Subject: Site wheelbarrow for our hire fleet and shops

We hire and sell tools to small builders. We need a wheelbarrow for sand, rubble, mortar and wet concrete, about 20,000 a year. Our crews shovel the load in, push it over rough ground and along single 225 mm scaffold boards with 40 mm edges, and tip it forwards into a 400 mm wide footing trench.

It should hold at least 70 litres to the brim and carry 250 kg. No more than a third of the load's weight should hang on the user's hands, whether the load is loose or dense and lying low. Parked, it must stand by itself while it is being filled. When it is tipped, it must not run away from the user. At rest the hand holds should be 550 to 700 mm above the ground.

It has to pass a 700 mm clear doorway and fit a 1,600 mm long bay in our vans. One person lifts it into the van empty, so please keep it under 26 kg.

It lives outdoors, from -10 to 40 °C, in rain, sun, grit and wet cement. Water must not collect inside it, and mortar must not find places to set in. The feet are dragged over concrete every day. Our depots must be able to take the wheel off with ordinary spanners, and to buy the wheel's wearing parts anywhere.

We aim to pay about €55 each. How and where it is made is up to you.

# The design

**What 250 kg asks for**

Eighty litres of wet concrete at 2.4 kg per litre is 192 kg, so the 250 kg asked for, or 2,450 N, also covers a heaped barrow.

On a 225 mm board two 100 mm tyres side by side would leave no room to steer, so there is one wheel. For the 40 mm edge, the push needed is the wheel load times √(2Rh − h²)/(R − h). A 260 mm wheel needs 1.04 times its load and a 400 mm wheel 0.75. I take a 400 x 100 mm pneumatic tyre, trade size 4.00-8, rated for at least 280 kg at 3.5 bar, since 250 kg in a barrow at its 26 kg limit makes 276 kg, too much for a 250 kg tyre. Its air also softens the edge.

**Where the load sits between wheel and hands**

The tray lies on two rails that pass the wheel, spread under the floor and rise to the handles. The middle of the grips is 1,173 mm behind the axle. A brim-full load centres about 342 mm behind it, so the hands take 342/1,173 = 29 %. Dense material lying low centres at about 370 mm, which gives 31.5 %. With grips only 1,073 mm behind the axle it would be 34.5 %, slightly over the third allowed. Moving the axle 19 mm back would cure that, but would cut the room between tyre and tray from 37 to about 26 mm, and I want that room for mud and stones. Handles 37 mm longer would only just do it. With the full 100 mm, even a load centred at 390 mm stays within the third, and van bay and doorway still take them.

The shoes touch the ground about 580 mm behind the axle and 427 mm apart. Both load centres fall inside the triangle that they form with the tyre.

For tipping, the frame runs on round the front of the wheel as a loop. It meets the ground at 49° of tip and becomes the pivot, so the wheel is unloaded and cannot roll on. The front wall rises at 36°, so at that moment it slopes only 13° downwards. The user carries on over the loop, and the lip lands at about 100°.

**A tray that pours into a trench**

A square front would pour over its whole 524 mm. I round the nose to a radius of 256 mm, which leaves 12 mm straight in the middle. Fifty millimetres back from the tip the opening is 316 mm wide, inside the 400 mm trench.

A folded and welded tray needs little tooling, but it has seams for mortar to set in, and each one costs welding time. A drawn tray has none. Over five years its tools are shared by 100,000 trays, so the price aim favours drawing. The sheet is 1.5 mm DC01. Drawing asks for walls that open upwards and generous corners: the sides lean 10°, and the floor's edge has a 45 mm radius. The areas low, halfway and at the mouth are 0.197, 0.299 and 0.415 m² over 266 mm of mean depth, and Simpson's rule gives 80 litres.

The rim turns down and is rolled inwards until its edge comes within 0.2 mm of its own underside, since an open curl would hold mortar and water. Ten 5 mm holes along the bottom of the curl drain it; they are pierced when the edge is trimmed. Round the nose the rim closes on a 10 mm steel bar, because that is where it strikes the ground. Two tubular struts prop it from the rails.

**One tube from hand to hand**

The frame is a single bent length of S235 tube, flat-oval, 38 x 20 x 2 mm, standing on edge. In carrying, the wheel returns most with a brim-full load: 2,450 − 714 = 1,736 N, about 868 N per rail, with a lever of 288 mm to the front bearer. That is 250 Nm. On edge the section modulus is 1,445 mm³ and the stress 173 MPa, leaving the struts out. A round tube of the same weight has about 1,280 mm³ and reaches 195 MPa. The oval laid flat would reach 238 MPa, above yield at 235. On edge it also leaves 18 mm beside the tyre. The loop's tight corners, 32 mm in radius, need a mandrel.

With a dense load each hand lifts 2,450 x 0.315/2 = 386 N. A 10 mm stay from the handle to the tray's rear corner shortens the free lever from about 495 to 370 mm, and the handle's stress from 132 to 99 MPa. A 3 mm pad spreads its thrust over the thin sheet.

Two pressed channels carry the floor between the rails. If all 2,450 N stood on the middle of the front one, over its 240 mm span, it would see about 185 MPa.

Each leg is one 22 x 1.5 mm tube bent to a V, with both ends welded under the rail. A diagonal to the rear bearer and an angle between the legs hold the feet against side loads. A replaceable foot would need bolts, so I weld a 2.5 mm steel shoe under each bend to take the scraping. Frame, legs, struts and braces have drain holes low down, and the bearers are open below.

**The wheel, and what the price doesn't decide**

One PP-GF30 moulding could include the hub, the tyre's seat and the valve hole, and would serve the price aim. But at the tyre's 3.5 bar I estimate about 41 MPa at the heel of its 6 mm flange. About 29 MPa is close to what this plastic bears for years, and already too much for long spells in hot sun. A rim that bursts can injure, so mine is steel: two halves pressed from 2 mm sheet, welded back to back and to a hub tube with bored bearing seats. A wheel maker delivers it welded and painted. It weighs 2.1 kg against the moulding's 0.9, and its smooth discs have no ribs for mortar to set between.

Plain bushes would be cheaper, but grit and wet cement get into them. I buy sealed 6004 bearings and press them into the bored seats, nominally 0.03 mm tight. Steel seats keep their grip in the sun, where the loosest moulded one might let go at about 60 °C.

An M10 bolt alone would leave little in hand for kerbs. With the whole weight on the wheel, about 2,700 N, it would see 1,350 x 27.7/98 = 382 MPa. A 20 mm tubular axle round it sees 51 MPa. The bolt clamps the 127.4 mm axle between the brackets, while hub, bearings and spacers fill 126.4 mm, so tightening leaves 1 mm of end play. The bolt is 170 mm long so that its 138 mm of plain shank reaches through both brackets.

**Making and joining**

Brackets, shoes and pads are stamped from strip. Legs, struts and braces are sawn from stock tube, with ends pressed flat to weld neatly. The bearers are folded, with ends cut to the oval.

Bearer, brackets, legs, shoes and braces go onto the frame first, then the rear bearer and cross bar. The tray follows with its lip already rolled, then pads, struts and stays. The whole weldment is washed and powder coated, and only then meets plastic, since the oven is at 180 °C. The wheel is assembled aside, lifted between the brackets and bolted. The soft grips are pushed on last, 0.8 mm tight.

**Check against the brief**

- Volume: met, 80 litres.
- 250 kg: met by calculation for a steady load, with 173 MPa in the rails and 185 MPa in the front bearer against 235 at yield, and by the tyre, rated for 280 kg where load and barrow make 275 kg. Over rough ground it isn't shown: a jolt of 235/185 = 1.27 times the load would bring that bearer to yield. Jolts and weld fatigue have to be worked out, and bearer and rails thickened where they fall short. A loaded test is still due.
- A third on the hands: met by calculation, brim-full (29 %) and with dense loads centred at 370 mm (31.5 %). Missed with a shallow, dense layer spread evenly over the floor: it centres at about 450 mm, and 450/1,173 = 38 %. The floor's middle has to come some 60 mm nearer the axle, by a rear wall that leans more, since the tyre leaves too little room to move the whole floor, unless the buyer exempts such layers. The share of a shallow, dense load still has to be weighed at the grips.
- Standing while filled: met for both load centres, up to about 125 mm off the middle; a heavy load further to one side can tip it, but sand and rubble don't get there. Wet sand heaped to the brim against one wall at 45°, some 17 litres or 34 kg, centres 156 mm off; with the barrow's own 25 kg that makes 34 x 156/59 = 90 mm, and more sand slides toward the middle.
- No running away: met once the loop lands, at 49°; until then it is not met, as the wheel can roll while wet concrete already pours, and only the user holds the barrow. The loop has to land sooner or the wheel needs a brake, unless the buyer finds the user's hold enough.
- Hand holds: met, 648 mm at mid-grip.
- Doorway: met, 670 mm over the grips' end collars.
- Van bay: met, 1,518 mm.
- Mass: not shown. The pieces add up to about 25.2 kg, which leaves 0.8 kg for paint, weld metal and thick sheet; 0.1 mm extra on the tray alone takes about 0.7 kg. The sheet needs a tighter thickness limit, or a piece has to get lighter. The first barrows have to be weighed.
- 225 mm boards: met, one tyre 100 mm wide.
- 40 mm edges under load: missed from a standstill, as 0.75 x 1,736 = 1,302 N is more than one person can push. It takes a ramp, as even a 600 mm wheel would need about 1,000 N; whether a run-up will do is for the buyer to say, and to be tested.
- Trench, frost and sun: to be tested.
- Water: met for the tubes, which drain; a tray left upright holds rain until it is tipped, a miss that needs a cover or the buyer's agreement to store it tipped. Faces between stitch welds stay bare, and paint hardly reaches into the closed lip, so rust may start there; both need a sealer after painting.
- Mortar: met inside the tray, which has no seams, and on the wheel's smooth discs; not fully met at the rolled lip. Its 0.2 mm gap keeps sand out, but thin cement water can still creep in, set there and clog the drain holes, so the sealer has to close that gap too.
- Dragged feet: shoe life to be tested.
- Spanners and spares: met, one M10 bolt, with trade tyre and bearings.
- €55: not costed. The drawn tray, the single frame tube and the stock bolt serve it; the steel rim works against it.

Three things stay thin. At 3.5 bar the tyre pushes each flange of the wheel's rim outwards with about 22 N per mm, 6 mm above the sheet of the bead's seat. Taken as a ring of 104 mm radius, with a section modulus of 110 mm³, seat, flange and turned-out edge see 22 x 6 x 104/110 = 125 MPa. That is only an estimate, and a rim that bursts can injure, so a burst test with the tyre on holds up release. The mass has 0.8 kg left. And 250 kg that has not begun to slide puts about 275 kg on the 280 kg tyre for a moment at the end of a tip. The draw in DC01 also has to be proved on the tools.

The lip has to be rolled shut in the same trials, without cracking at its drain holes.

design.py (build123d, millimetres) builds the pieces and their assembly, and ends with product, the parts list, where each made piece names the folder of its shop programs. Its other words: bodies: what moves as one, the first standing still; joins: how the copies of a body hold; joints: a tree, each at 0 in the pose drawn; holds_by: the pair that keeps a setting, or hand, or load; flexible: thin and springy; rolls: how it runs on the floor; order: each copy with the way it comes from, and how far; show: about six seconds of the product at work; set: formed after fitting; along: threaded on before the wire is fixed; carries: the load of its use; yearly: how many are made in a year; spec: the ratings, loads, sizes and flows of such a product; tolerances: datums, sizes and fits that matter, by piece.

FILE: design.py
import functools
from math import cos, hypot, pi, radians, sin, sqrt, tan

from build123d import *


# Main frame, flat-oval tube standing on edge
OVAL_H, OVAL_W, OVAL_WALL = 38, 20, 2
NOSE_Y, NOSE_Z, TILT = -260, 218, 9  # middle of the nose loop; slope of the rails
RAIL_X, FORK_L = 78, 311  # the rails run parallel beside the wheel,
SPLAY, RAIL_L = 11, 628  # spread under the tray,
RISE, RISE_L, HANDLE_L = 29, 413, 271  # and rise to the handles
FRAME_R = 115
NOSE_R = 32  # corners of the loop, bent on a mandrel instead of kinked

# Tray; outlines are half width, front, rear, front radius, rear radius
SHEET = 1.5
MOUTH_Z, MOUTH = 619, (262, -170, 688, 256, 118)
BASE_Z, BASE = 310, (205, 253, 675, 95, 75)
FLOOR_R, MOUTH_R = 45, 8
LIP_W, SKIRT, CURL, NOSE_BAR_D = 20, 0.5, 235, 10  # the curl closes to 0.2 mm below the flange
NOSE_BAR_ARC = 75  # degrees round each side of the nose
CURL_R = NOSE_BAR_D / 2 + SHEET

# Bearers under the floor, pressed channels that are open below
BEARER_W, BEARER_T, BEARER_R = 50, 2, 4  # radius: outside the bends
FRONT_BEARER_H, REAR_BEARER_H = 28, 20
FRONT_BEARER_U = 580  # from the nose loop, along the rails

# Legs and what stiffens them; places are measured along the spreading rail
TUBE_D, BRACE_D, TUBE_WALL = 22, 20, 1.5
LEG_AT, LEG_SPAN, LEG_LEAN, LEG_KNEE, LEG_R = 332, 247, 7, 30, 65
BUTT_FLAT, FOOT_FLAT, TAPER = 8, 24, 1.2  # flattened tube ends, and their run-out in diameters
DRAIN_D, SHOE_HOLE = 5, 7  # frame and legs vent and drain at their lowest point, the legs through their shoes
WEEP_D, WEEP_AT = 3, 5  # braces and struts do so just above their lower flat
BRACE_LEAN, BRACE_START, BRACE_INSET = 29, 9, 9  # from the middle of the foot's tube, along the brace and across it
SHOE_ARC, SHOE_T = 64, 2.5
ANGLE_W, ANGLE_T, ANGLE_AT = 15, 3, 154  # cross bar, and its place below the knee

# Struts and stays
STRUT_U, STRUT_TWIST = 131, 8  # from the nose loop, along the rails; how far the head's flat is turned to follow the lip
STAY_D, STAY_AT, STAY_LEAN = 10, 192, 14
PAD_W, PAD_H, PAD_T, PAD_R = 50, 30, 3, 130  # spreads the stay's thrust over the tray's corner

# Axle
AXLE_D, AXLE_BORE, AXLE_FIT, END_PLAY = 20, 10.4, 0.04, 1  # plated, the axle is an f6 seat for the 6004 bearings
FORK_PLAY = 0.6  # lets the wheel in between the coated brackets, until the bolt draws them in
SPACER_D, SPACER_WALL = 25, 2
BRACKET_T, BRACKET_H, BRACKET_R = 4, 80, 7
BRACKET_FRONT, BRACKET_REAR, BRACKET_BELOW = 44, 16, 16  # edges, from the axle
BOLT_HOLE, SPARE_HOLE, SPARE_AT = 10.5, 6, 30
BOLT_D, BOLT_L, THREAD_L, HEX_AF, HEAD_H = 10, 170, 32, 16, 6.4  # DIN 931, M10; its plain shank bears in both brackets
NUT_H, NUT_RING = 8.4, 3  # ISO 7040, M10
WASHER_D, WASHER_BORE, WASHER_T = 20, 10.5, 2  # ISO 7089, M10
BEARING_D, BEARING_W, BEARING_RACE, BALL_D, BALL_CIRCLE = 42, 12, 27, 6.35, 31  # ball bearing 6004-2RS
BEARING_CORNER, SEAL_D, SEAL_SUNK = 0.6, 37, 0.4  # a rubber seal closes each of its faces

# Wheel; bead seat and flanges are those of a one-piece well-base rim for a 4.00-8 tyre
TYRE_D, TYRE_W, TYRE_T, INNER_TUBE_T = 400, 100, 7, 1.2
CROWN_R, SHOULDER, WIDEST_R = 55, 44, 152
BEAD_D, RIM_W, FLANGE_H = 202, 62, 11
RIM_T, HEEL_R, EDGE_W = 2, 4.5, 7  # sheet of the rim's halves; the flange's edge is turned out to stiffen it
WELL_R, WELL_FLOOR, WELL_W, WELL_CORNER = 86, 18, 38, 7  # the well that lets the tyre over the flange
HUB_L, HUB_D, HUB_FIT, HUB_LIP = 88, 48.3, 0.03, 2  # fit: how tight the bearings sit; lip: how far the hub stands beyond them
HUB_TOLERANCE = 0.012  # each way on the bored seats, which makes them P7
STOP_H = 2  # shoulders in the hub that the bearings are pressed against
VALVE_D, VALVE_HOLE = 8, 10  # the tube's bent car valve comes square through the middle of the well's floor
VALVE_R, VALVE_BEND, VALVE_L, WINDOW_W = 68, 8, 42, 12  # it turns out to the far side through a window in the web
WALL_RIB_R, WALL_RIB_Z, WALL_RIB_D = 136, 47.5, 3  # the ring on each sidewall
TREAD_PITCHES, TREAD_DEPTH, GROOVE_W, GROOVES = 56, 3.5, 3, (9, 27)  # grooves: degrees from the middle of the crown
NICK_L, BLOCK_W, NOTCH_W = 6, 19, 8

# Grips
GRIP_L, GRIP_WALL, GRIP_FIT = 140, 3.5, 0.8
COLLAR_T, FRONT_COLLAR, END_COLLAR = 4, 6, 3
RIDGE_AT, RIDGE_W, RIDGE_H = 45, 2, 0.6  # the fine ring round the grip
LEAD_IN = 1.5

# Places that follow from the sizes; x is across the barrow, y toward the handles, and the axle stands over the origin
AXLE = Plane((0, 0, TYRE_D / 2), x_dir=(0, 1, 0), z_dir=(1, 0, 0))
FORK_W = 2 * (RAIL_X - OVAL_W / 2 - BRACKET_T)
AXLE_L = FORK_W - FORK_PLAY
BEARING_FACE = HUB_L / 2 - HUB_LIP
SPACER_L = (AXLE_L - END_PLAY) / 2 - BEARING_FACE
WHEEL = AXLE.location * Rot(Z=135)
VALVE = Plane((WELL_R, 0, 0), z_dir=(-1, 0, 0))
RAILS = Plane(Pos(0, NOSE_Y, NOSE_Z) * Rot(X=TILT))  # each run of the frame's right half lies along its plane's y
RAIL = Plane(RAILS.location * Pos(RAIL_X, FORK_L) * Rot(Z=-SPLAY))
RISER = Plane(RAIL.location * Pos(0, RAIL_L) * Rot(X=RISE))
HANDLE = Plane(RISER.location * Pos(0, RISE_L) * Rot(X=-RISE))
HANDLE_END = Plane(HANDLE.from_local_coords((0, HANDLE_L)), x_dir=HANDLE.z_dir, z_dir=HANDLE.y_dir)

# The leg butts on the rail's underside; its plane has x along the rail and y downward
LEG = Plane(RAIL.location * Pos(0, LEG_AT, (OVAL_W - OVAL_H) / 2) * Rot(Y=-LEG_LEAN) * Pos(0, 0, -OVAL_W / 2) * Rot(0, -90, 90))
FOOT_X = LEG_SPAN - LEG_R  # middle of the foot's bend, as deep as brings the shoe to the floor
FOOT_Y = (LEG_R * hypot(LEG.x_dir.Z, LEG.y_dir.Z) + TUBE_D / 2 + SHOE_T - LEG.from_local_coords((FOOT_X, 0)).Z) / LEG.y_dir.Z
TOE = Vector(LEG_SPAN, FOOT_Y + LEG_R / tan(radians(LEG_KNEE / 2)))
KNEE = Vector(0, TOE.Y - LEG_SPAN / tan(radians(LEG_KNEE)))
FOOT = LEG.from_local_coords((FOOT_X, FOOT_Y + LEG_R))
SHOE = LEG.shift_origin(LEG.from_local_coords((FOOT_X, FOOT_Y)))
SHIN = (LEG.from_local_coords(TOE) - LEG.from_local_coords(KNEE)).normalized()
CROSS_BAR = Plane(LEG.from_local_coords(KNEE) + SHIN * ANGLE_AT, x_dir=(1, 0, 0), z_dir=Vector(1, 0, 0).cross(SHIN))
CROSS_BAR_L = 2 * round(CROSS_BAR.origin.X + TUBE_D / 4)

# The brace runs from the inner flank of the foot, where its straight end closes on the bend, to the underside of the rear bearer's web
BRACE_WAY = RAIL.z_dir.rotate(Axis((0, 0, 0), RAIL.y_dir), -BRACE_LEAN)
BRACE = Plane(Plane(FOOT, x_dir=BRACE_WAY, z_dir=RAIL.y_dir).location * Pos(BRACE_START, -BRACE_INSET))
BRACE_L = (OVAL_H / 2 - BEARER_T - RAILS.to_local_coords(BRACE.origin).Z - TUBE_WALL * sin(radians(BRACE_LEAN))) / cos(radians(BRACE_LEAN))
REAR_BEARER_U = round(RAILS.to_local_coords(BRACE.origin + BRACE_WAY * BRACE_L).Y)

# The strut lies on the outside of the rail and props the lip from below, where the nose bar fills it; the stay lies on the inside of the riser
STRUT_X = RAIL_X + OVAL_W / 2 + TUBE_D / 2
STRUT_FOOT = RAILS.from_local_coords((STRUT_X, STRUT_U, -OVAL_H / 2))
NOSE = Vector(MOUTH[0] - MOUTH[3], MOUTH[1] + MOUTH[3], MOUTH_Z - CURL_R - SKIRT)  # centre of the nose's right half
NOSE_BAR_R = MOUTH[3] + LIP_W - CURL_R
LIP_DRAINS = [NOSE + Vector(NOSE_BAR_R, 0).rotate(Axis.Z, NOSE_BAR_ARC - 87),  # just behind the nose bar's end, then along the side and the back
              *[Vector(MOUTH[0] + LIP_W - CURL_R, y, NOSE.Z) for y in (200, 380, 560)],
              Vector(100, MOUTH[2] + LIP_W - CURL_R, NOSE.Z)]
STRUT_WAY = Vector(STRUT_X, NOSE.Y - sqrt(NOSE_BAR_R**2 - (STRUT_X - NOSE.X) ** 2), NOSE.Z) - STRUT_FOOT
STRUT = Plane(STRUT_FOOT, x_dir=STRUT_WAY, z_dir=STRUT_WAY.cross(Vector(-1, 0, 0)))
STRUT_L = STRUT_WAY.length - CURL_R - 0.27  # the head's edge touches first
STRUT_WEEP = Vector(FOOT_FLAT + WEEP_AT, (TUBE_D / 2 - TUBE_WALL) * (1 - WEEP_AT / (TAPER * TUBE_D)))  # in the rear edge of the run-out
STAY = Plane(RISER.location * Pos(-(OVAL_W + STAY_D) / 2, STAY_AT) * Rot(X=STAY_LEAN) * Pos(0, 0, -OVAL_H / 3))


def mirrored(plane):
    """The same place on the other side of the barrow, for a piece that is symmetric about its own XY plane."""
    origin, x, y = (Vector(-v.X, v.Y, v.Z) for v in (plane.origin, plane.x_dir, plane.y_dir))
    return Plane(origin, x_dir=x, z_dir=x.cross(y))


def frame_line():
    right = [RAILS.to_local_coords(p) for p in (RAILS.from_local_coords((RAIL_X, 0)), RAIL.origin, RISER.origin, HANDLE.origin, HANDLE_END.origin)]
    left = [Vector(-p.X, p.Y, p.Z) for p in reversed(right)]
    with BuildLine() as line:
        FilletPolyline(*left, *right, radius=[FRAME_R] * 3 + [NOSE_R] * 2 + [FRAME_R] * 3)
    return line.wire()


def make_frame():
    line = frame_line()
    with BuildPart() as frame:
        with BuildSketch(Plane(line @ 0, x_dir=(0, 0, 1), z_dir=line % 0)):
            SlotOverall(OVAL_H, OVAL_W)
            offset(amount=-OVAL_WALL, mode=Mode.SUBTRACT)
        sweep(path=line)
        Cylinder(DRAIN_D / 2, OVAL_H, align=(Align.CENTER, Align.CENTER, Align.MAX), mode=Mode.SUBTRACT)
    return frame.part


def tray_outline(z, sizes, side=0, nose=0, back=0):
    """A level outline of the tray, widened by so much at the sides, the nose and the back."""
    half, front, rear, front_r, rear_r = sizes
    half, front, rear = half + side, front - nose, rear + back
    radii = [front_r + (side + nose) / 2] * 2 + [rear_r + (side + back) / 2] * 2
    with BuildLine(Plane.XY.offset(z)) as outline:
        FilletPolyline((-half, front), (half, front), (half, rear), (-half, rear), radius=radii, close=True)
    return outline.wire()


def lip_outline(z, out=LIP_W - CURL_R):
    return tray_outline(z, MOUTH, out, out, out)


@functools.cache
def tray_body(wall, out=LIP_W - CURL_R, above=LIP_W):
    """The tray's hollow, grown by a wall, under a slab that forms the flange."""
    grow = [wall * hypot(1, (a - b) / (MOUTH_Z - BASE_Z)) for a, b in zip(MOUTH[:3], BASE)]
    sections = [Face(tray_outline(MOUTH_Z, MOUTH, *grow)), Face(tray_outline(BASE_Z, BASE, *grow))]
    slab = Face(lip_outline(MOUTH_Z - wall, out))
    with BuildPart() as body:
        loft(sections, ruled=True)
        split(bisect_by=RAILS.offset(OVAL_H / 2 + SHEET - wall))
        fillet(body.faces().filter_by(RAILS).edges(), FLOOR_R - SHEET + wall)
        extrude(slab, above + wall, dir=(0, 0, 1))
        fillet(body.faces().filter_by(Plane.XY).sort_by(Axis.Z)[0].inner_wires()[0].edges(), MOUTH_R - wall)
    return body.part


def make_tray(skirt=SKIRT, curl=CURL):
    """The lip turns down into a straight skirt, which is then rolled inward through the angle curl."""
    path, radius = lip_outline(MOUTH_Z - CURL_R), CURL_R - SHEET / 2
    with BuildPart() as tray:
        add(tray_body(SHEET, above=0))
        add(tray_body(0, LIP_W), mode=Mode.SUBTRACT)
        with BuildSketch(Plane(path @ 0, x_dir=(path % 0).cross(Vector(0, 0, 1)), z_dir=-(path % 0))):
            with BuildLine():
                CenterArc((0, 0), radius, 90, -90)
                Line((radius, 0), (radius, -skirt))
                if curl:
                    CenterArc((0, -skirt), radius, 0, -curl)
            trace(line_width=SHEET)
        sweep(path=path)
        with Locations(*[(side * p.X, p.Y, p.Z) for p in LIP_DRAINS for side in (1, -1)]):
            Cylinder(DRAIN_D / 2, CURL_R + 1, align=(Align.CENTER, Align.CENTER, Align.MAX), mode=Mode.SUBTRACT)
    return tray.part


def nose_bar_line():
    radius, inset = NOSE_BAR_R, NOSE.X
    with BuildLine() as line:
        CenterArc((-inset, radius), radius, -90 - NOSE_BAR_ARC, NOSE_BAR_ARC)
        Line((-inset, 0), (inset, 0))
        CenterArc((inset, radius), radius, -90, NOSE_BAR_ARC)
    return line.wire()


def make_nose_bar():
    line = nose_bar_line()
    with BuildPart() as bar:
        with BuildSketch(Plane(line @ 0, z_dir=line % 0)):
            Circle(NOSE_BAR_D / 2)
        sweep(path=line)
    return bar.part


def bearer_half(u, z=0):
    """From the middle to the rail's inner face, z above the rail's centre line."""
    bulge = sqrt((OVAL_W / 2) ** 2 - max(z - (OVAL_H - OVAL_W) / 2, 0) ** 2)
    return RAIL_X + (u - FORK_L) * tan(radians(SPLAY)) - bulge / cos(radians(SPLAY))


def make_bearer(u, depth):
    """The web lies level with the rails' crowns and follows their spread; the flanges are coped to their oval."""
    under, knee, flat = OVAL_H / 2 - BEARER_T, OVAL_H / 2 - BEARER_R, BEARER_W / 2 - BEARER_R
    with BuildPart() as bearer:
        with BuildSketch(Plane.XY.offset(under)):
            Polygon([(x * bearer_half(u + y * flat, under), y * flat) for x, y in ((-1, -1), (1, -1), (1, 1), (-1, 1))], align=None)
        extrude(amount=BEARER_T)
        for side in (1, -1):
            y = side * (BEARER_W - BEARER_T) / 2
            front = u + y - BEARER_T / 2  # this face of the flange meets the rail
            half, rail = bearer_half(front, knee), bearer_half(front) + OVAL_W / 2
            with BuildSketch(Plane.YZ):
                with BuildLine():
                    CenterArc((side * flat, knee), BEARER_R - BEARER_T / 2, 90, -side * 90)
                    Line((y, knee), (y, OVAL_H / 2 - depth))
                trace(line_width=BEARER_T)
            extrude(amount=half, both=True)
            with BuildSketch(Plane.XZ.offset(-y)):
                with Locations((rail, 0), (-rail, 0)):
                    SlotOverall(OVAL_H, OVAL_W, rotation=90)
            extrude(amount=BEARER_T, both=True, mode=Mode.SUBTRACT)
    return bearer.part


def flat_end(d, length, flush=False):
    """A tube's end pressed shut: the tip at the origin, the tube along +x, the flat thin in y."""
    thick, wide = 2 * TUBE_WALL, pi * (d - TUBE_WALL) / 2 + TUBE_WALL
    shut = Plane.YZ.offset(length).shift_origin((length, (d - thick) / 2 * flush, 0))
    full = Plane.YZ.offset(length + TAPER * d)
    with BuildPart() as end:
        with BuildSketch(shut):
            SlotOverall(wide, thick, rotation=90)
        flat = end.pending_faces[0]
        with BuildSketch(full):
            Circle(d / 2)
        loft(ruled=True)
        extrude(flat, length, dir=(-1, 0, 0))
        with BuildSketch(shut):  # the bore closes to a slit
            SlotOverall(wide - thick, 0.1, rotation=90)
        with BuildSketch(full):
            Circle(d / 2 - TUBE_WALL)
        loft(ruled=True, mode=Mode.SUBTRACT)
    return end.part


def leg_line(inset=0):
    with BuildLine() as line:
        FilletPolyline((0, inset), KNEE, TOE, (LEG_SPAN, inset), radius=LEG_R)
    return line.wire()


def make_leg():
    line = leg_line(BUTT_FLAT + TAPER * TUBE_D)
    with BuildPart() as leg:
        with BuildSketch(Plane(line @ 0, z_dir=line % 0)):
            Circle(TUBE_D / 2)
            Circle(TUBE_D / 2 - TUBE_WALL, mode=Mode.SUBTRACT)
        sweep(path=line)
        with Locations((0, 0), (LEG_SPAN, 0)):
            add(Rot(Z=90) * Rot(X=90) * flat_end(TUBE_D, BUTT_FLAT))
        with BuildSketch(Plane((FOOT_X, FOOT_Y + LEG_R), z_dir=(0, 1, 0))):
            Circle(DRAIN_D / 2)
        extrude(amount=TUBE_D, mode=Mode.SUBTRACT)
    return leg.part


def flattened_tube(d, length, foot, weep, flush=False, twist=0):
    """A straight tube along x, both ends pressed shut; twist turns the head's flat against the foot's, and weep is the plane that its hole leaves from."""
    start, end = foot + TAPER * d, length - BUTT_FLAT - TAPER * d
    with BuildPart() as tube:
        with BuildSketch(Plane.YZ.offset(start)):
            Circle(d / 2)
            Circle(d / 2 - TUBE_WALL, mode=Mode.SUBTRACT)
        extrude(amount=end - start)
        add(flat_end(d, foot, flush))
        add(Pos(length, 0) * Rot(twist, 180, 0) * flat_end(d, BUTT_FLAT))
        with BuildSketch(weep):
            Circle(WEEP_D / 2)
        extrude(amount=d, mode=Mode.SUBTRACT)
    return tube.part


def make_brace():
    return flattened_tube(BRACE_D, BRACE_L, BUTT_FLAT, Plane((BUTT_FLAT + WEEP_AT, 0), z_dir=(0, -1, 0)))


def make_strut(side):
    """The foot lies on the rail, the head stands under the lip; side is 1 for the right one, -1 for the left."""
    return flattened_tube(TUBE_D, STRUT_L, FOOT_FLAT, Plane(STRUT_WEEP, z_dir=(0, 0, -side)), flush=True, twist=side * (90 + STRUT_TWIST))


@functools.cache
def pad_seat():
    """Where the stay's line meets the tray; x stands out of the wall, and z runs up it."""
    point, normal = min(tray_body(SHEET).find_intersection_points(Axis(STAY.origin, STAY.z_dir)), key=lambda hit: (hit[0] - STAY.origin).length)
    return Plane(point, x_dir=normal, z_dir=normal.cross(Vector(0, 0, 1)).cross(normal))


def make_pad():
    with BuildPart() as pad:
        with BuildSketch():
            with Locations((-PAD_R, 0)):
                Circle(PAD_R + PAD_T)
                Circle(PAD_R, mode=Mode.SUBTRACT)
        extrude(amount=PAD_H, both=True)
        with BuildSketch(Plane.YZ):
            RectangleRounded(PAD_W, PAD_H, PAD_T)
        extrude(amount=PAD_H, both=True, mode=Mode.INTERSECT)
    return pad.part


def stay_seat():
    """The place of the stay, its length to the pad, and the mitre that lies on the pad."""
    pad = pad_seat()
    place, mitre = Plane(STAY.origin, x_dir=STAY.z_dir, z_dir=STAY.z_dir.cross(pad.x_dir)), STAY.z_dir.get_angle(-pad.x_dir)
    return place, (pad.origin - STAY.origin).length - PAD_T / cos(radians(mitre)), mitre


def make_stay():
    _, length, mitre = stay_seat()
    with BuildPart() as stay:
        with BuildSketch(Plane.YZ):
            Circle(STAY_D / 2)
        extrude(amount=length + STAY_D)
        split(bisect_by=Plane((length, 0, 0), z_dir=(-1, tan(radians(mitre)), 0)))
    return stay.part


def make_cross_bar():
    with BuildPart() as bar:
        with BuildSketch(Plane.YZ):
            Rectangle(ANGLE_W, ANGLE_T, align=Align.MIN)
            Rectangle(ANGLE_T, ANGLE_W, align=Align.MIN)
        extrude(amount=CROSS_BAR_L / 2, both=True)
    return bar.part


def make_shoe():
    """A trough that follows the foot's bend; the origin is the middle of that bend."""
    with BuildPart() as shoe:
        with BuildSketch(Plane.YZ.rotated((0, 0, -SHOE_ARC / 2))):
            with Locations((LEG_R, 0)):
                Circle(TUBE_D / 2 + SHOE_T)
                Circle(TUBE_D / 2, mode=Mode.SUBTRACT)
            Rectangle(2 * (LEG_R + SHOE_T), 2 * TUBE_D, mode=Mode.SUBTRACT)
        revolve(axis=Axis.Z, revolution_arc=SHOE_ARC)
        with BuildSketch(Plane.XZ.reverse()):
            Circle(SHOE_HOLE / 2)
        extrude(amount=2 * LEG_R, mode=Mode.SUBTRACT)
    return shoe.part


def make_bracket():
    """The axle's hole is the origin; x runs along the rail."""
    with BuildPart() as bracket:
        with BuildSketch():
            with Locations((-BRACKET_FRONT, -BRACKET_BELOW)):
                RectangleRounded(BRACKET_FRONT + BRACKET_REAR, BRACKET_H, BRACKET_R, align=Align.MIN)
            Circle(BOLT_HOLE / 2, mode=Mode.SUBTRACT)
            with Locations((-SPARE_AT, 0)):
                Circle(SPARE_HOLE / 2, mode=Mode.SUBTRACT)
        extrude(amount=BRACKET_T / 2, both=True)
    return bracket.part


def sleeve(outside, bore, length):
    with BuildPart() as part:
        with BuildSketch():
            Circle(outside / 2)
            Circle(bore / 2, mode=Mode.SUBTRACT)
        extrude(amount=length)
    return part.part


def make_axle():
    return sleeve(AXLE_D - AXLE_FIT, AXLE_BORE, AXLE_L)


def make_spacer():
    return sleeve(SPACER_D, SPACER_D - 2 * SPACER_WALL, SPACER_L)

def make_bearing_ring(outside, bore, play, balls):
    with BuildPart() as ring:
        add(sleeve(outside, bore, BEARING_W))
        fillet(ring.edges().filter_by(GeomType.CIRCLE).filter_by(lambda edge: round(2 * edge.radius) in (BEARING_D, AXLE_D)), BEARING_CORNER)
        with Locations((0, 0, BEARING_W / 2)):
            Torus(BALL_CIRCLE / 2, BALL_D / 2 + play, mode=balls)
        if balls == Mode.ADD:
            with Locations((0, 0, 0), (0, 0, BEARING_W)):
                Cylinder(SEAL_D / 2, 2 * SEAL_SUNK, mode=Mode.SUBTRACT)
    return ring.part


def hexagon(height):
    """A hexagon on z = 0, chamfered on both faces."""
    with BuildPart() as part:
        Cylinder(HEX_AF / sqrt(3) + 0.01, height, align=(Align.CENTER, Align.CENTER, Align.MIN))
        chamfer(part.edges().filter_by(GeomType.CIRCLE), 1.2)
        with BuildSketch():
            RegularPolygon(HEX_AF / 2, 6, major_radius=False)
        extrude(amount=height, mode=Mode.INTERSECT)
    return part.part


def make_bolt():
    with BuildPart() as bolt:
        add(hexagon(HEAD_H))
        Cylinder(BOLT_D / 2, BOLT_L, align=(Align.CENTER, Align.CENTER, Align.MAX))
    return bolt.part


def make_lock_nut():
    with BuildPart() as nut:
        add(hexagon(NUT_H))
        with Locations((0, 0, NUT_H)):
            Cone(HEX_AF / 2 - 0.5, HEX_AF / 2 - 1.6, NUT_RING, align=(Align.CENTER, Align.CENTER, Align.MIN))
        Hole(BOLT_D / 2)
    return nut.part


def rim_bed():
    """Half of the face that the tyre and tube lie on, from the middle of the well to the flange's tip."""
    bead, tip, edge = BEAD_D / 2, BEAD_D / 2 + FLANGE_H, RIM_W / 2
    return [(WELL_R, 0), (WELL_R, WELL_FLOOR / 2), (bead, WELL_W / 2), (bead, edge), (tip - 2, edge + 0.5), (tip, edge + 2)]

def valve_pin():
    """The valve's hole, from the well to the window."""
    with BuildPart() as pin:
        with BuildSketch(VALVE):
            Circle(VALVE_HOLE / 2)
        extrude(amount=3 * RIM_T, both=True)
    return pin.part


def make_rim():
    """Two pressed halves, welded back to back and to the hub; it comes as one piece from the wheel maker."""
    bead, tip, edge = BEAD_D / 2, BEAD_D / 2 + FLANGE_H, RIM_W / 2
    ring, hub, half = WELL_R - RIM_T, HUB_D / 2, HUB_L / 2
    seat, stop = (BEARING_D - HUB_FIT) / 2, BEARING_FACE - BEARING_W
    under = [(ring, RIM_T), (ring, (WELL_FLOOR + RIM_T) / 2), (bead - RIM_T, (WELL_W + RIM_T) / 2), (bead - RIM_T, edge + RIM_T)]  # the sheet's other face
    with BuildPart() as rim:
        with BuildSketch(Plane.XZ) as section:
            Polygon(*rim_bed(), (tip, edge + EDGE_W), (tip - RIM_T, edge + EDGE_W),  # flange with its edge turned out
                    (tip - RIM_T, edge + RIM_T + 1.5), (tip - RIM_T - 1.5, edge + RIM_T + 0.5), *reversed(under),
                    (hub, RIM_T), (hub, half),
                    (seat + 0.5, half), (seat, BEARING_FACE), (seat, stop),  # lead-in and seat for a 6004 bearing
                    (seat - STOP_H, stop), (seat - STOP_H, 0), align=None)
            for corner, radius in zip((*rim_bed()[1:4], *under), (WELL_CORNER, HEEL_R, HEEL_R, RIM_T, WELL_CORNER + RIM_T, HEEL_R - RIM_T, HEEL_R + RIM_T)):
                fillet(section.vertices().sort_by_distance(corner)[0], radius)
        revolve(axis=Axis.Z)
        mirror(about=Plane.XY)
        with BuildSketch():
            with Locations((ring - RIM_T / 2, 0)):
                RectangleRounded(ring - VALVE_R + VALVE_D, WINDOW_W, WINDOW_W / 3, align=(Align.MAX, Align.CENTER))
        extrude(amount=2 * RIM_T, both=True, mode=Mode.SUBTRACT)
        add(valve_pin(), mode=Mode.SUBTRACT)
    return rim.part


def crown(angle, inset=0):
    """A point of the tread's section, so many degrees from its middle."""
    return Vector(TYRE_D / 2 - CROWN_R, 0) + Vector(CROWN_R - inset, 0).rotate(Axis.Z, angle)


def tyre_section(inset, foot):
    """The tyre's outline so far under its skin, closed toward the rim by the points of foot."""
    with BuildSketch() as section:
        with BuildLine():
            tread = RadiusArc(crown(0, inset), crown(SHOULDER, inset), inset - CROWN_R)
            wall = ThreePointArc(tread @ 1, (WIDEST_R, TYRE_W / 2 - inset), foot[-1])
            Polyline(tread @ 0, *foot)
        make_face()
        mirror(about=Plane.XZ)
    return section.sketch


def tyre_air(play=0):
    """The section of the room between tyre and rim."""
    well = [(r + play, max(z - play, 0)) for r, z in rim_bed()[:3]]
    return tyre_section(TYRE_T + play, [*well, (BEAD_D / 2 + FLANGE_H + 4, RIM_W / 2 - 3 - play)])


def on_tread(angle, stagger):
    """The place that touches the crown so many degrees from its middle and so many pitches round; x runs round the tyre."""
    return Rot(Z=stagger * 360 / TREAD_PITCHES) * Pos(crown(angle).X, 0, crown(angle).Y) * Rot(Y=90 - angle) * Rot(Z=90)


def make_tyre():
    bead, edge = BEAD_D / 2, RIM_W / 2
    with BuildPart() as pitch:  # what one pitch of the block tread cuts away
        for side in (1, -1):
            with BuildSketch(on_tread(side * 2 * GROOVES[0] / 3, side / 4)):
                Rectangle(GROOVE_W, NICK_L)
            with BuildSketch(on_tread(side * sum(GROOVES) / 2, -side / 4)):
                Rectangle(GROOVE_W, BLOCK_W)
            with BuildSketch(on_tread(side * SHOULDER, side / 4)):
                with BuildLine():
                    Polyline([(x, side * y) for x, y in ((0, -BLOCK_W), (GROOVE_W / 2, -BLOCK_W), (NOTCH_W / 2, 0), (0, BLOCK_W))])
                    mirror(about=Plane.YZ)
                make_face()
        extrude(amount=TREAD_DEPTH, both=True)
    with BuildPart() as tyre:
        with BuildSketch(Plane.XZ):
            add(tyre_section(0, [(bead, 0), (bead, edge - HEEL_R), (bead + HEEL_R, edge), *rim_bed()[-2:], (bead + FLANGE_H + 1, edge + 5)]))
            with Locations((WALL_RIB_R, WALL_RIB_Z), (WALL_RIB_R, -WALL_RIB_Z)):
                Circle(WALL_RIB_D / 2)
            add(tyre_air(), mode=Mode.SUBTRACT)
            for angle in (*GROOVES, *(-a for a in GROOVES)):
                with Locations(crown(angle)):
                    Rectangle(2 * TREAD_DEPTH + 1, GROOVE_W, rotation=angle, mode=Mode.SUBTRACT)
        revolve(axis=Axis.Z)
        with PolarLocations(0, TREAD_PITCHES):
            add(pitch.part, mode=Mode.SUBTRACT)
    return tyre.part


def make_inner_tube():
    with BuildPart() as tube:
        with BuildSketch(Plane.XZ):
            add(tyre_air(0.3))
            add(tyre_air(0.3 + INNER_TUBE_T), mode=Mode.SUBTRACT)
        revolve(axis=Axis.Z)
        with BuildLine(Plane.XZ) as stem:
            FilletPolyline((WELL_R + INNER_TUBE_T, 0), (VALVE_R, 0), (VALVE_R, -VALVE_L), radius=VALVE_BEND)
        with BuildSketch(Plane(stem.wire() @ 0, z_dir=stem.wire() % 0)):
            Circle(VALVE_D / 2)
        sweep(path=stem.wire())
    return tube.part


def make_grip():
    """The mouth is the origin; the handle comes from -z."""
    high, wide = OVAL_H + 2 * GRIP_WALL, OVAL_W + 2 * GRIP_WALL
    with BuildPart() as grip:
        with BuildSketch():
            SlotOverall(high, wide)
        extrude(amount=GRIP_L)
        for z, thick, proud in ((0, COLLAR_T, FRONT_COLLAR), (RIDGE_AT, RIDGE_W, RIDGE_H), (GRIP_L - COLLAR_T, COLLAR_T, END_COLLAR)):
            with BuildSketch(Plane.XY.offset(z)):
                SlotOverall(high + 2 * proud, wide + 2 * proud)
            collar = extrude(amount=thick, mode=Mode.PRIVATE)
            add(collar.fillet(min(thick, 2 * proud) / 3, [edge for face in collar.faces().filter_by(Plane.XY) for edge in face.edges()]))
        with BuildSketch():
            SlotOverall(OVAL_H - GRIP_FIT, OVAL_W - GRIP_FIT)
        extrude(amount=GRIP_L - GRIP_WALL, mode=Mode.SUBTRACT)
        chamfer(grip.faces().sort_by(Axis.Z)[0].inner_wires()[0].edges(), LEAD_IN)
    return grip.part


if __name__ == "__main__":
    leg, shoe, brace, stay, bracket, grip = make_leg(), make_shoe(), make_brace(), make_stay(), make_bracket(), make_grip()
    pad, spacer, washer = make_pad(), make_spacer(), sleeve(WASHER_D, WASHER_BORE, WASHER_T)
    inner_ring = make_bearing_ring(BEARING_RACE, AXLE_D, 0.05, Mode.SUBTRACT)
    outer_ring = make_bearing_ring(BEARING_D, BEARING_RACE + 0.5, 0, Mode.ADD)
    sides = [AXLE.location, AXLE.location * Rot(X=180)]
    outside = FORK_W / 2 + BRACKET_T
    lug = Plane(AXLE.origin, x_dir=RAILS.y_dir, z_dir=(1, 0, 0)).offset(outside - BRACKET_T / 2)
    grip_place = HANDLE_END.offset(GRIP_WALL - GRIP_L)
    assembly = Compound(children=[
        RAILS.location * make_frame(),  # Frame-1
        make_tray(),  # Tray-1
        Pos(0, MOUTH[1] - LIP_W + CURL_R, NOSE.Z) * make_nose_bar(),  # Nose bar-1
        RAILS.location * Pos(0, FRONT_BEARER_U) * make_bearer(FRONT_BEARER_U, FRONT_BEARER_H),  # Front bearer-1
        RAILS.location * Pos(0, REAR_BEARER_U) * make_bearer(REAR_BEARER_U, REAR_BEARER_H),  # Rear bearer-1
        *[place.location * leg for place in (LEG, mirrored(LEG))],  # Leg
        *[place.location * shoe for place in (SHOE, mirrored(SHOE))],  # Shoe
        *[place.location * brace for place in (BRACE, mirrored(BRACE))],  # Brace
        CROSS_BAR.location * Pos(-CROSS_BAR.origin.X, 0, TUBE_D / 2) * make_cross_bar(),  # Cross bar-1
        STRUT.location * make_strut(1),  # Right strut-1
        mirrored(STRUT).location * make_strut(-1),  # Left strut-1
        *[place.location * pad for place in (pad_seat(), mirrored(pad_seat()))],  # Pad
        *[place.location * stay for place in (stay_seat()[0], mirrored(stay_seat()[0]))],  # Stay
        *[place.location * bracket for place in (lug, mirrored(lug))],  # Bracket
        *[place.location * grip for place in (grip_place, mirrored(grip_place).reverse())],  # Grip
        WHEEL * make_rim(),  # Rim-1
        WHEEL * make_tyre(),  # Tyre-1
        WHEEL * make_inner_tube(),  # Inner tube-1
        AXLE.location * Pos(0, 0, -AXLE_L / 2) * make_axle(),  # Axle-1
        *[side * Pos(0, 0, BEARING_FACE - BEARING_W) * inner_ring for side in sides],  # Bearing inner ring
        *[side * Pos(0, 0, BEARING_FACE - BEARING_W) * outer_ring for side in sides],  # Bearing outer ring
        *[side * Pos(0, 0, BEARING_FACE + END_PLAY / 4) * spacer for side in sides],  # Spacer
        *[side * Pos(0, 0, outside) * washer for side in sides],  # Washer
        sides[0] * Pos(0, 0, outside + WASHER_T) * make_bolt(),  # Bolt-1
        sides[1] * Pos(0, 0, outside + WASHER_T) * make_lock_nut(),  # Lock nut-1
    ])


def welded(folder, material="mild steel S235"):
    return {"folder": folder, "material": material, "finish": "#143c3c paint"}


def both(*names):
    return [f"{name}-{k}" for name in names for k in (1, 2)]


def put(copy, way, travel=100):
    return {"put": [copy], "from": list(way), "travel": travel}


def put_pair(name, way, travel=100):
    x, y, z = way
    return [put(f"{name}-1", (x, y, z), travel), put(f"{name}-2", (-x, y, z), travel)]


BEARERS, STRUTS = ["Front bearer-1", "Rear bearer-1"], ["Right strut-1", "Left strut-1"]
RATED_LOAD, LOAD_AT = 2450, RAILS.from_local_coords((0, FRONT_BEARER_U, OVAL_H / 2 + SHEET))  # a real load is spread over floor and walls
# The stops are the ground: under the shoes at 0, under the nose loop at TIP
TIP = 49  # from there the whole barrow rocks over the loop, wheel in the air, until the lip lands at about 100
TYRE_BAR = 3.5
TYRE = f"pneumatic tyre 4.00-8, 6-ply, with inner tube and bent car valve, 400 x 100, at least 280 kg at {TYRE_BAR} bar"
BEARING = {"bought": "ball bearing 6004-2RS, 20 x 42 x 12, greased, with a rubber seal on each side", "material": "bearing steel", "finish": "steel"}
product = {
    "name": "Round-nose wheelbarrow, 80 litres",
    "yearly": 20000,
    "pieces": {
        "Frame": welded("frame"),
        "Tray": {**welded("tray", "steel DC01"), "set": True},
        "Nose bar": welded("nose_bar"),
        "Front bearer": welded("front_bearer"),
        "Rear bearer": welded("rear_bearer"),
        "Leg": welded("leg"),
        "Shoe": welded("shoe"),
        "Brace": welded("brace"),
        "Cross bar": welded("cross_bar"),
        "Right strut": welded("right_strut"),
        "Left strut": welded("left_strut"),
        "Pad": welded("pad"),
        "Stay": welded("stay"),
        "Bracket": welded("bracket"),
        "Grip": {"folder": "grip", "material": "TPE", "finish": "#e6e6f2 plastic"},
        "Rim": {"folder": "rim", "material": "mild steel S235", "finish": "#1c7a58 paint"},
        "Axle": {"folder": "axle", "material": "structural steel S355", "finish": "zinc steel"},
        "Spacer": {"folder": "spacer", "material": "mild steel S235", "finish": "zinc steel"},
        "Tyre": {"bought": TYRE, "material": "rubber", "finish": "black rubber", "grams": 2000},
        "Inner tube": {"bought": TYRE, "material": "butyl rubber", "finish": "black rubber", "grams": 330, "flexible": True},
        "Bearing inner ring": {**BEARING, "grams": 20},
        "Bearing outer ring": {**BEARING, "grams": 49},
        "Washer": {"bought": "ISO7089 M10"},
        "Bolt": {"bought": f"hexagon bolt DIN 931 M10 x {BOLT_L}, plain shank, class 8.8, zinc plated", "material": "steel", "finish": "zinc steel", "grams": 114,
                 "threads": [{"male": True, "d": BOLT_D, "pitch": 1.5, "from": [0, 0, THREAD_L - BOLT_L], "to": [0, 0, -BOLT_L]}]},
        "Lock nut": {"bought": "ISO7040 M10"},
    },
    "bodies": {  # the wheel rolls, and the barrow is lifted and tipped, about the same bearings
        "bearings": both("Bearing inner ring", "Spacer"),
        "wheel": ["Rim-1", "Tyre-1", "Inner tube-1", *both("Bearing outer ring")],
        "barrow": ["Frame-1", "Tray-1", "Nose bar-1", *BEARERS, *STRUTS, "Cross bar-1", "Axle-1", "Bolt-1", "Lock nut-1",
                   *both("Leg", "Shoe", "Brace", "Pad", "Stay", "Bracket", "Grip", "Washer")],
    },
    "joins": [  # all welds are MAG; those under the tray's floor are stitched
        *[[copy, "Frame-1", "weld"] for copy in (*BEARERS, *STRUTS, *both("Bracket", "Leg", "Stay"))],
        *[[copy, leg, "weld"] for name in ("Shoe", "Brace") for copy, leg in zip(both(name), both("Leg"))],
        *[[copy, "Rear bearer-1", "weld"] for copy in both("Brace")],
        *[["Cross bar-1", leg, "weld"] for leg in both("Leg")],
        *[[copy, "Tray-1", "weld"] for copy in ("Frame-1", *BEARERS, *STRUTS, *both("Pad"))],
        *[[stay, pad, "weld"] for stay, pad in zip(both("Stay"), both("Pad"))],
        ["Nose bar-1", "Tray-1", "crimp"],
        *[[copy, "Frame-1", "press"] for copy in both("Grip")],
        *[[copy, "Rim-1", "press"] for copy in both("Bearing outer ring")],  # the spacers keep them in their seats
        ["Tyre-1", "Rim-1", "press"],  # it is the air that presses the beads on seats and flanges
    ],
    "joints": [{"name": "wheel", "type": "hinge", "on": "bearings", "moves": "wheel", "at": list(AXLE.origin), "axis": [1, 0, 0]},
               {"name": "tip", "type": "hinge", "on": "bearings", "moves": "barrow", "at": list(AXLE.origin), "axis": [1, 0, 0], "range": [0, TIP], "holds_by": "hand"}],
    "rolls": {"along": [0, -1, 0], "wheels": [["wheel", "Tyre-1"]]},
    "order": [
        {"put": ["Frame-1"]},
        put("Front bearer-1", RAILS.z_dir),
        *put_pair("Bracket", -RAILS.z_dir),
        *put_pair("Leg", LEG.y_dir),
        *put_pair("Shoe", LEG.y_dir),
        *put_pair("Brace", BRACE_WAY, 50),
        put("Rear bearer-1", RAILS.z_dir),
        put("Cross bar-1", CROSS_BAR.z_dir, 40),
        {"group": "tray", "steps": [{"put": ["Nose bar-1"]}, put("Tray-1", (0, 0, 1), 320)]},  # then the lip is rolled
        put("@tray", (0, 0, 1), 350),
        *put_pair("Pad", pad_seat().x_dir - pad_seat().z_dir, 60),
        put("Right strut-1", (1, -1, -1)),
        put("Left strut-1", (-1, -1, -1)),
        *put_pair("Stay", (0, 0.6, -0.4), 150),  # the last weld; the weldment is then washed and powder coated
        {"group": "wheel", "steps": [
            {"put": ["Rim-1"]},
            {"put": ["Tyre-1", "Inner tube-1"], "from": [1, 0, 0], "travel": 120},  # each bead drops into the well and is levered over the flange
            {"put": ["Bearing outer ring-1", "Bearing inner ring-1"], "from": [1, 0, 0], "travel": 30},
            {"put": ["Bearing outer ring-2", "Bearing inner ring-2"], "from": [-1, 0, 0], "travel": 30},
            put("Axle-1", (1, 0, 0), 140),
            *put_pair("Spacer", (1, 0, 0), 30)]},
        put("@wheel", (0, 0, -1), 400),
        *put_pair("Washer", (1, 0, 0), 20),
        put("Bolt-1", (1, 0, 0), BOLT_L + 10),
        put("Lock nut-1", (-1, 0, 0), 30),
        *put_pair("Grip", HANDLE.y_dir, GRIP_L + 10),
    ],
    "show": [{"move": {"tip": 12}, "seconds": 1}, {"move": {"roll": 900}, "seconds": 2}, {"move": {"tip": TIP}, "seconds": 1.5}, {"move": {"tip": 0}, "seconds": 1.5}],
    "carries": [{"on": ["Tray-1"], "newtons": RATED_LOAD, "at": list(LOAD_AT)}],
    "tolerances": {"Rim": {"features": [{"at": [(BEARING_D - HUB_FIT) / 2, 0, side * (BEARING_FACE - BEARING_W / 2)], "size": [-HUB_TOLERANCE, HUB_TOLERANCE]}
                                        for side in (1, -1)]}},
    "spec": {"size": [1518, 670, 684], "grams": 25200, "loads": [{"in": "Inner tube-1", "bar": TYRE_BAR}]},
}
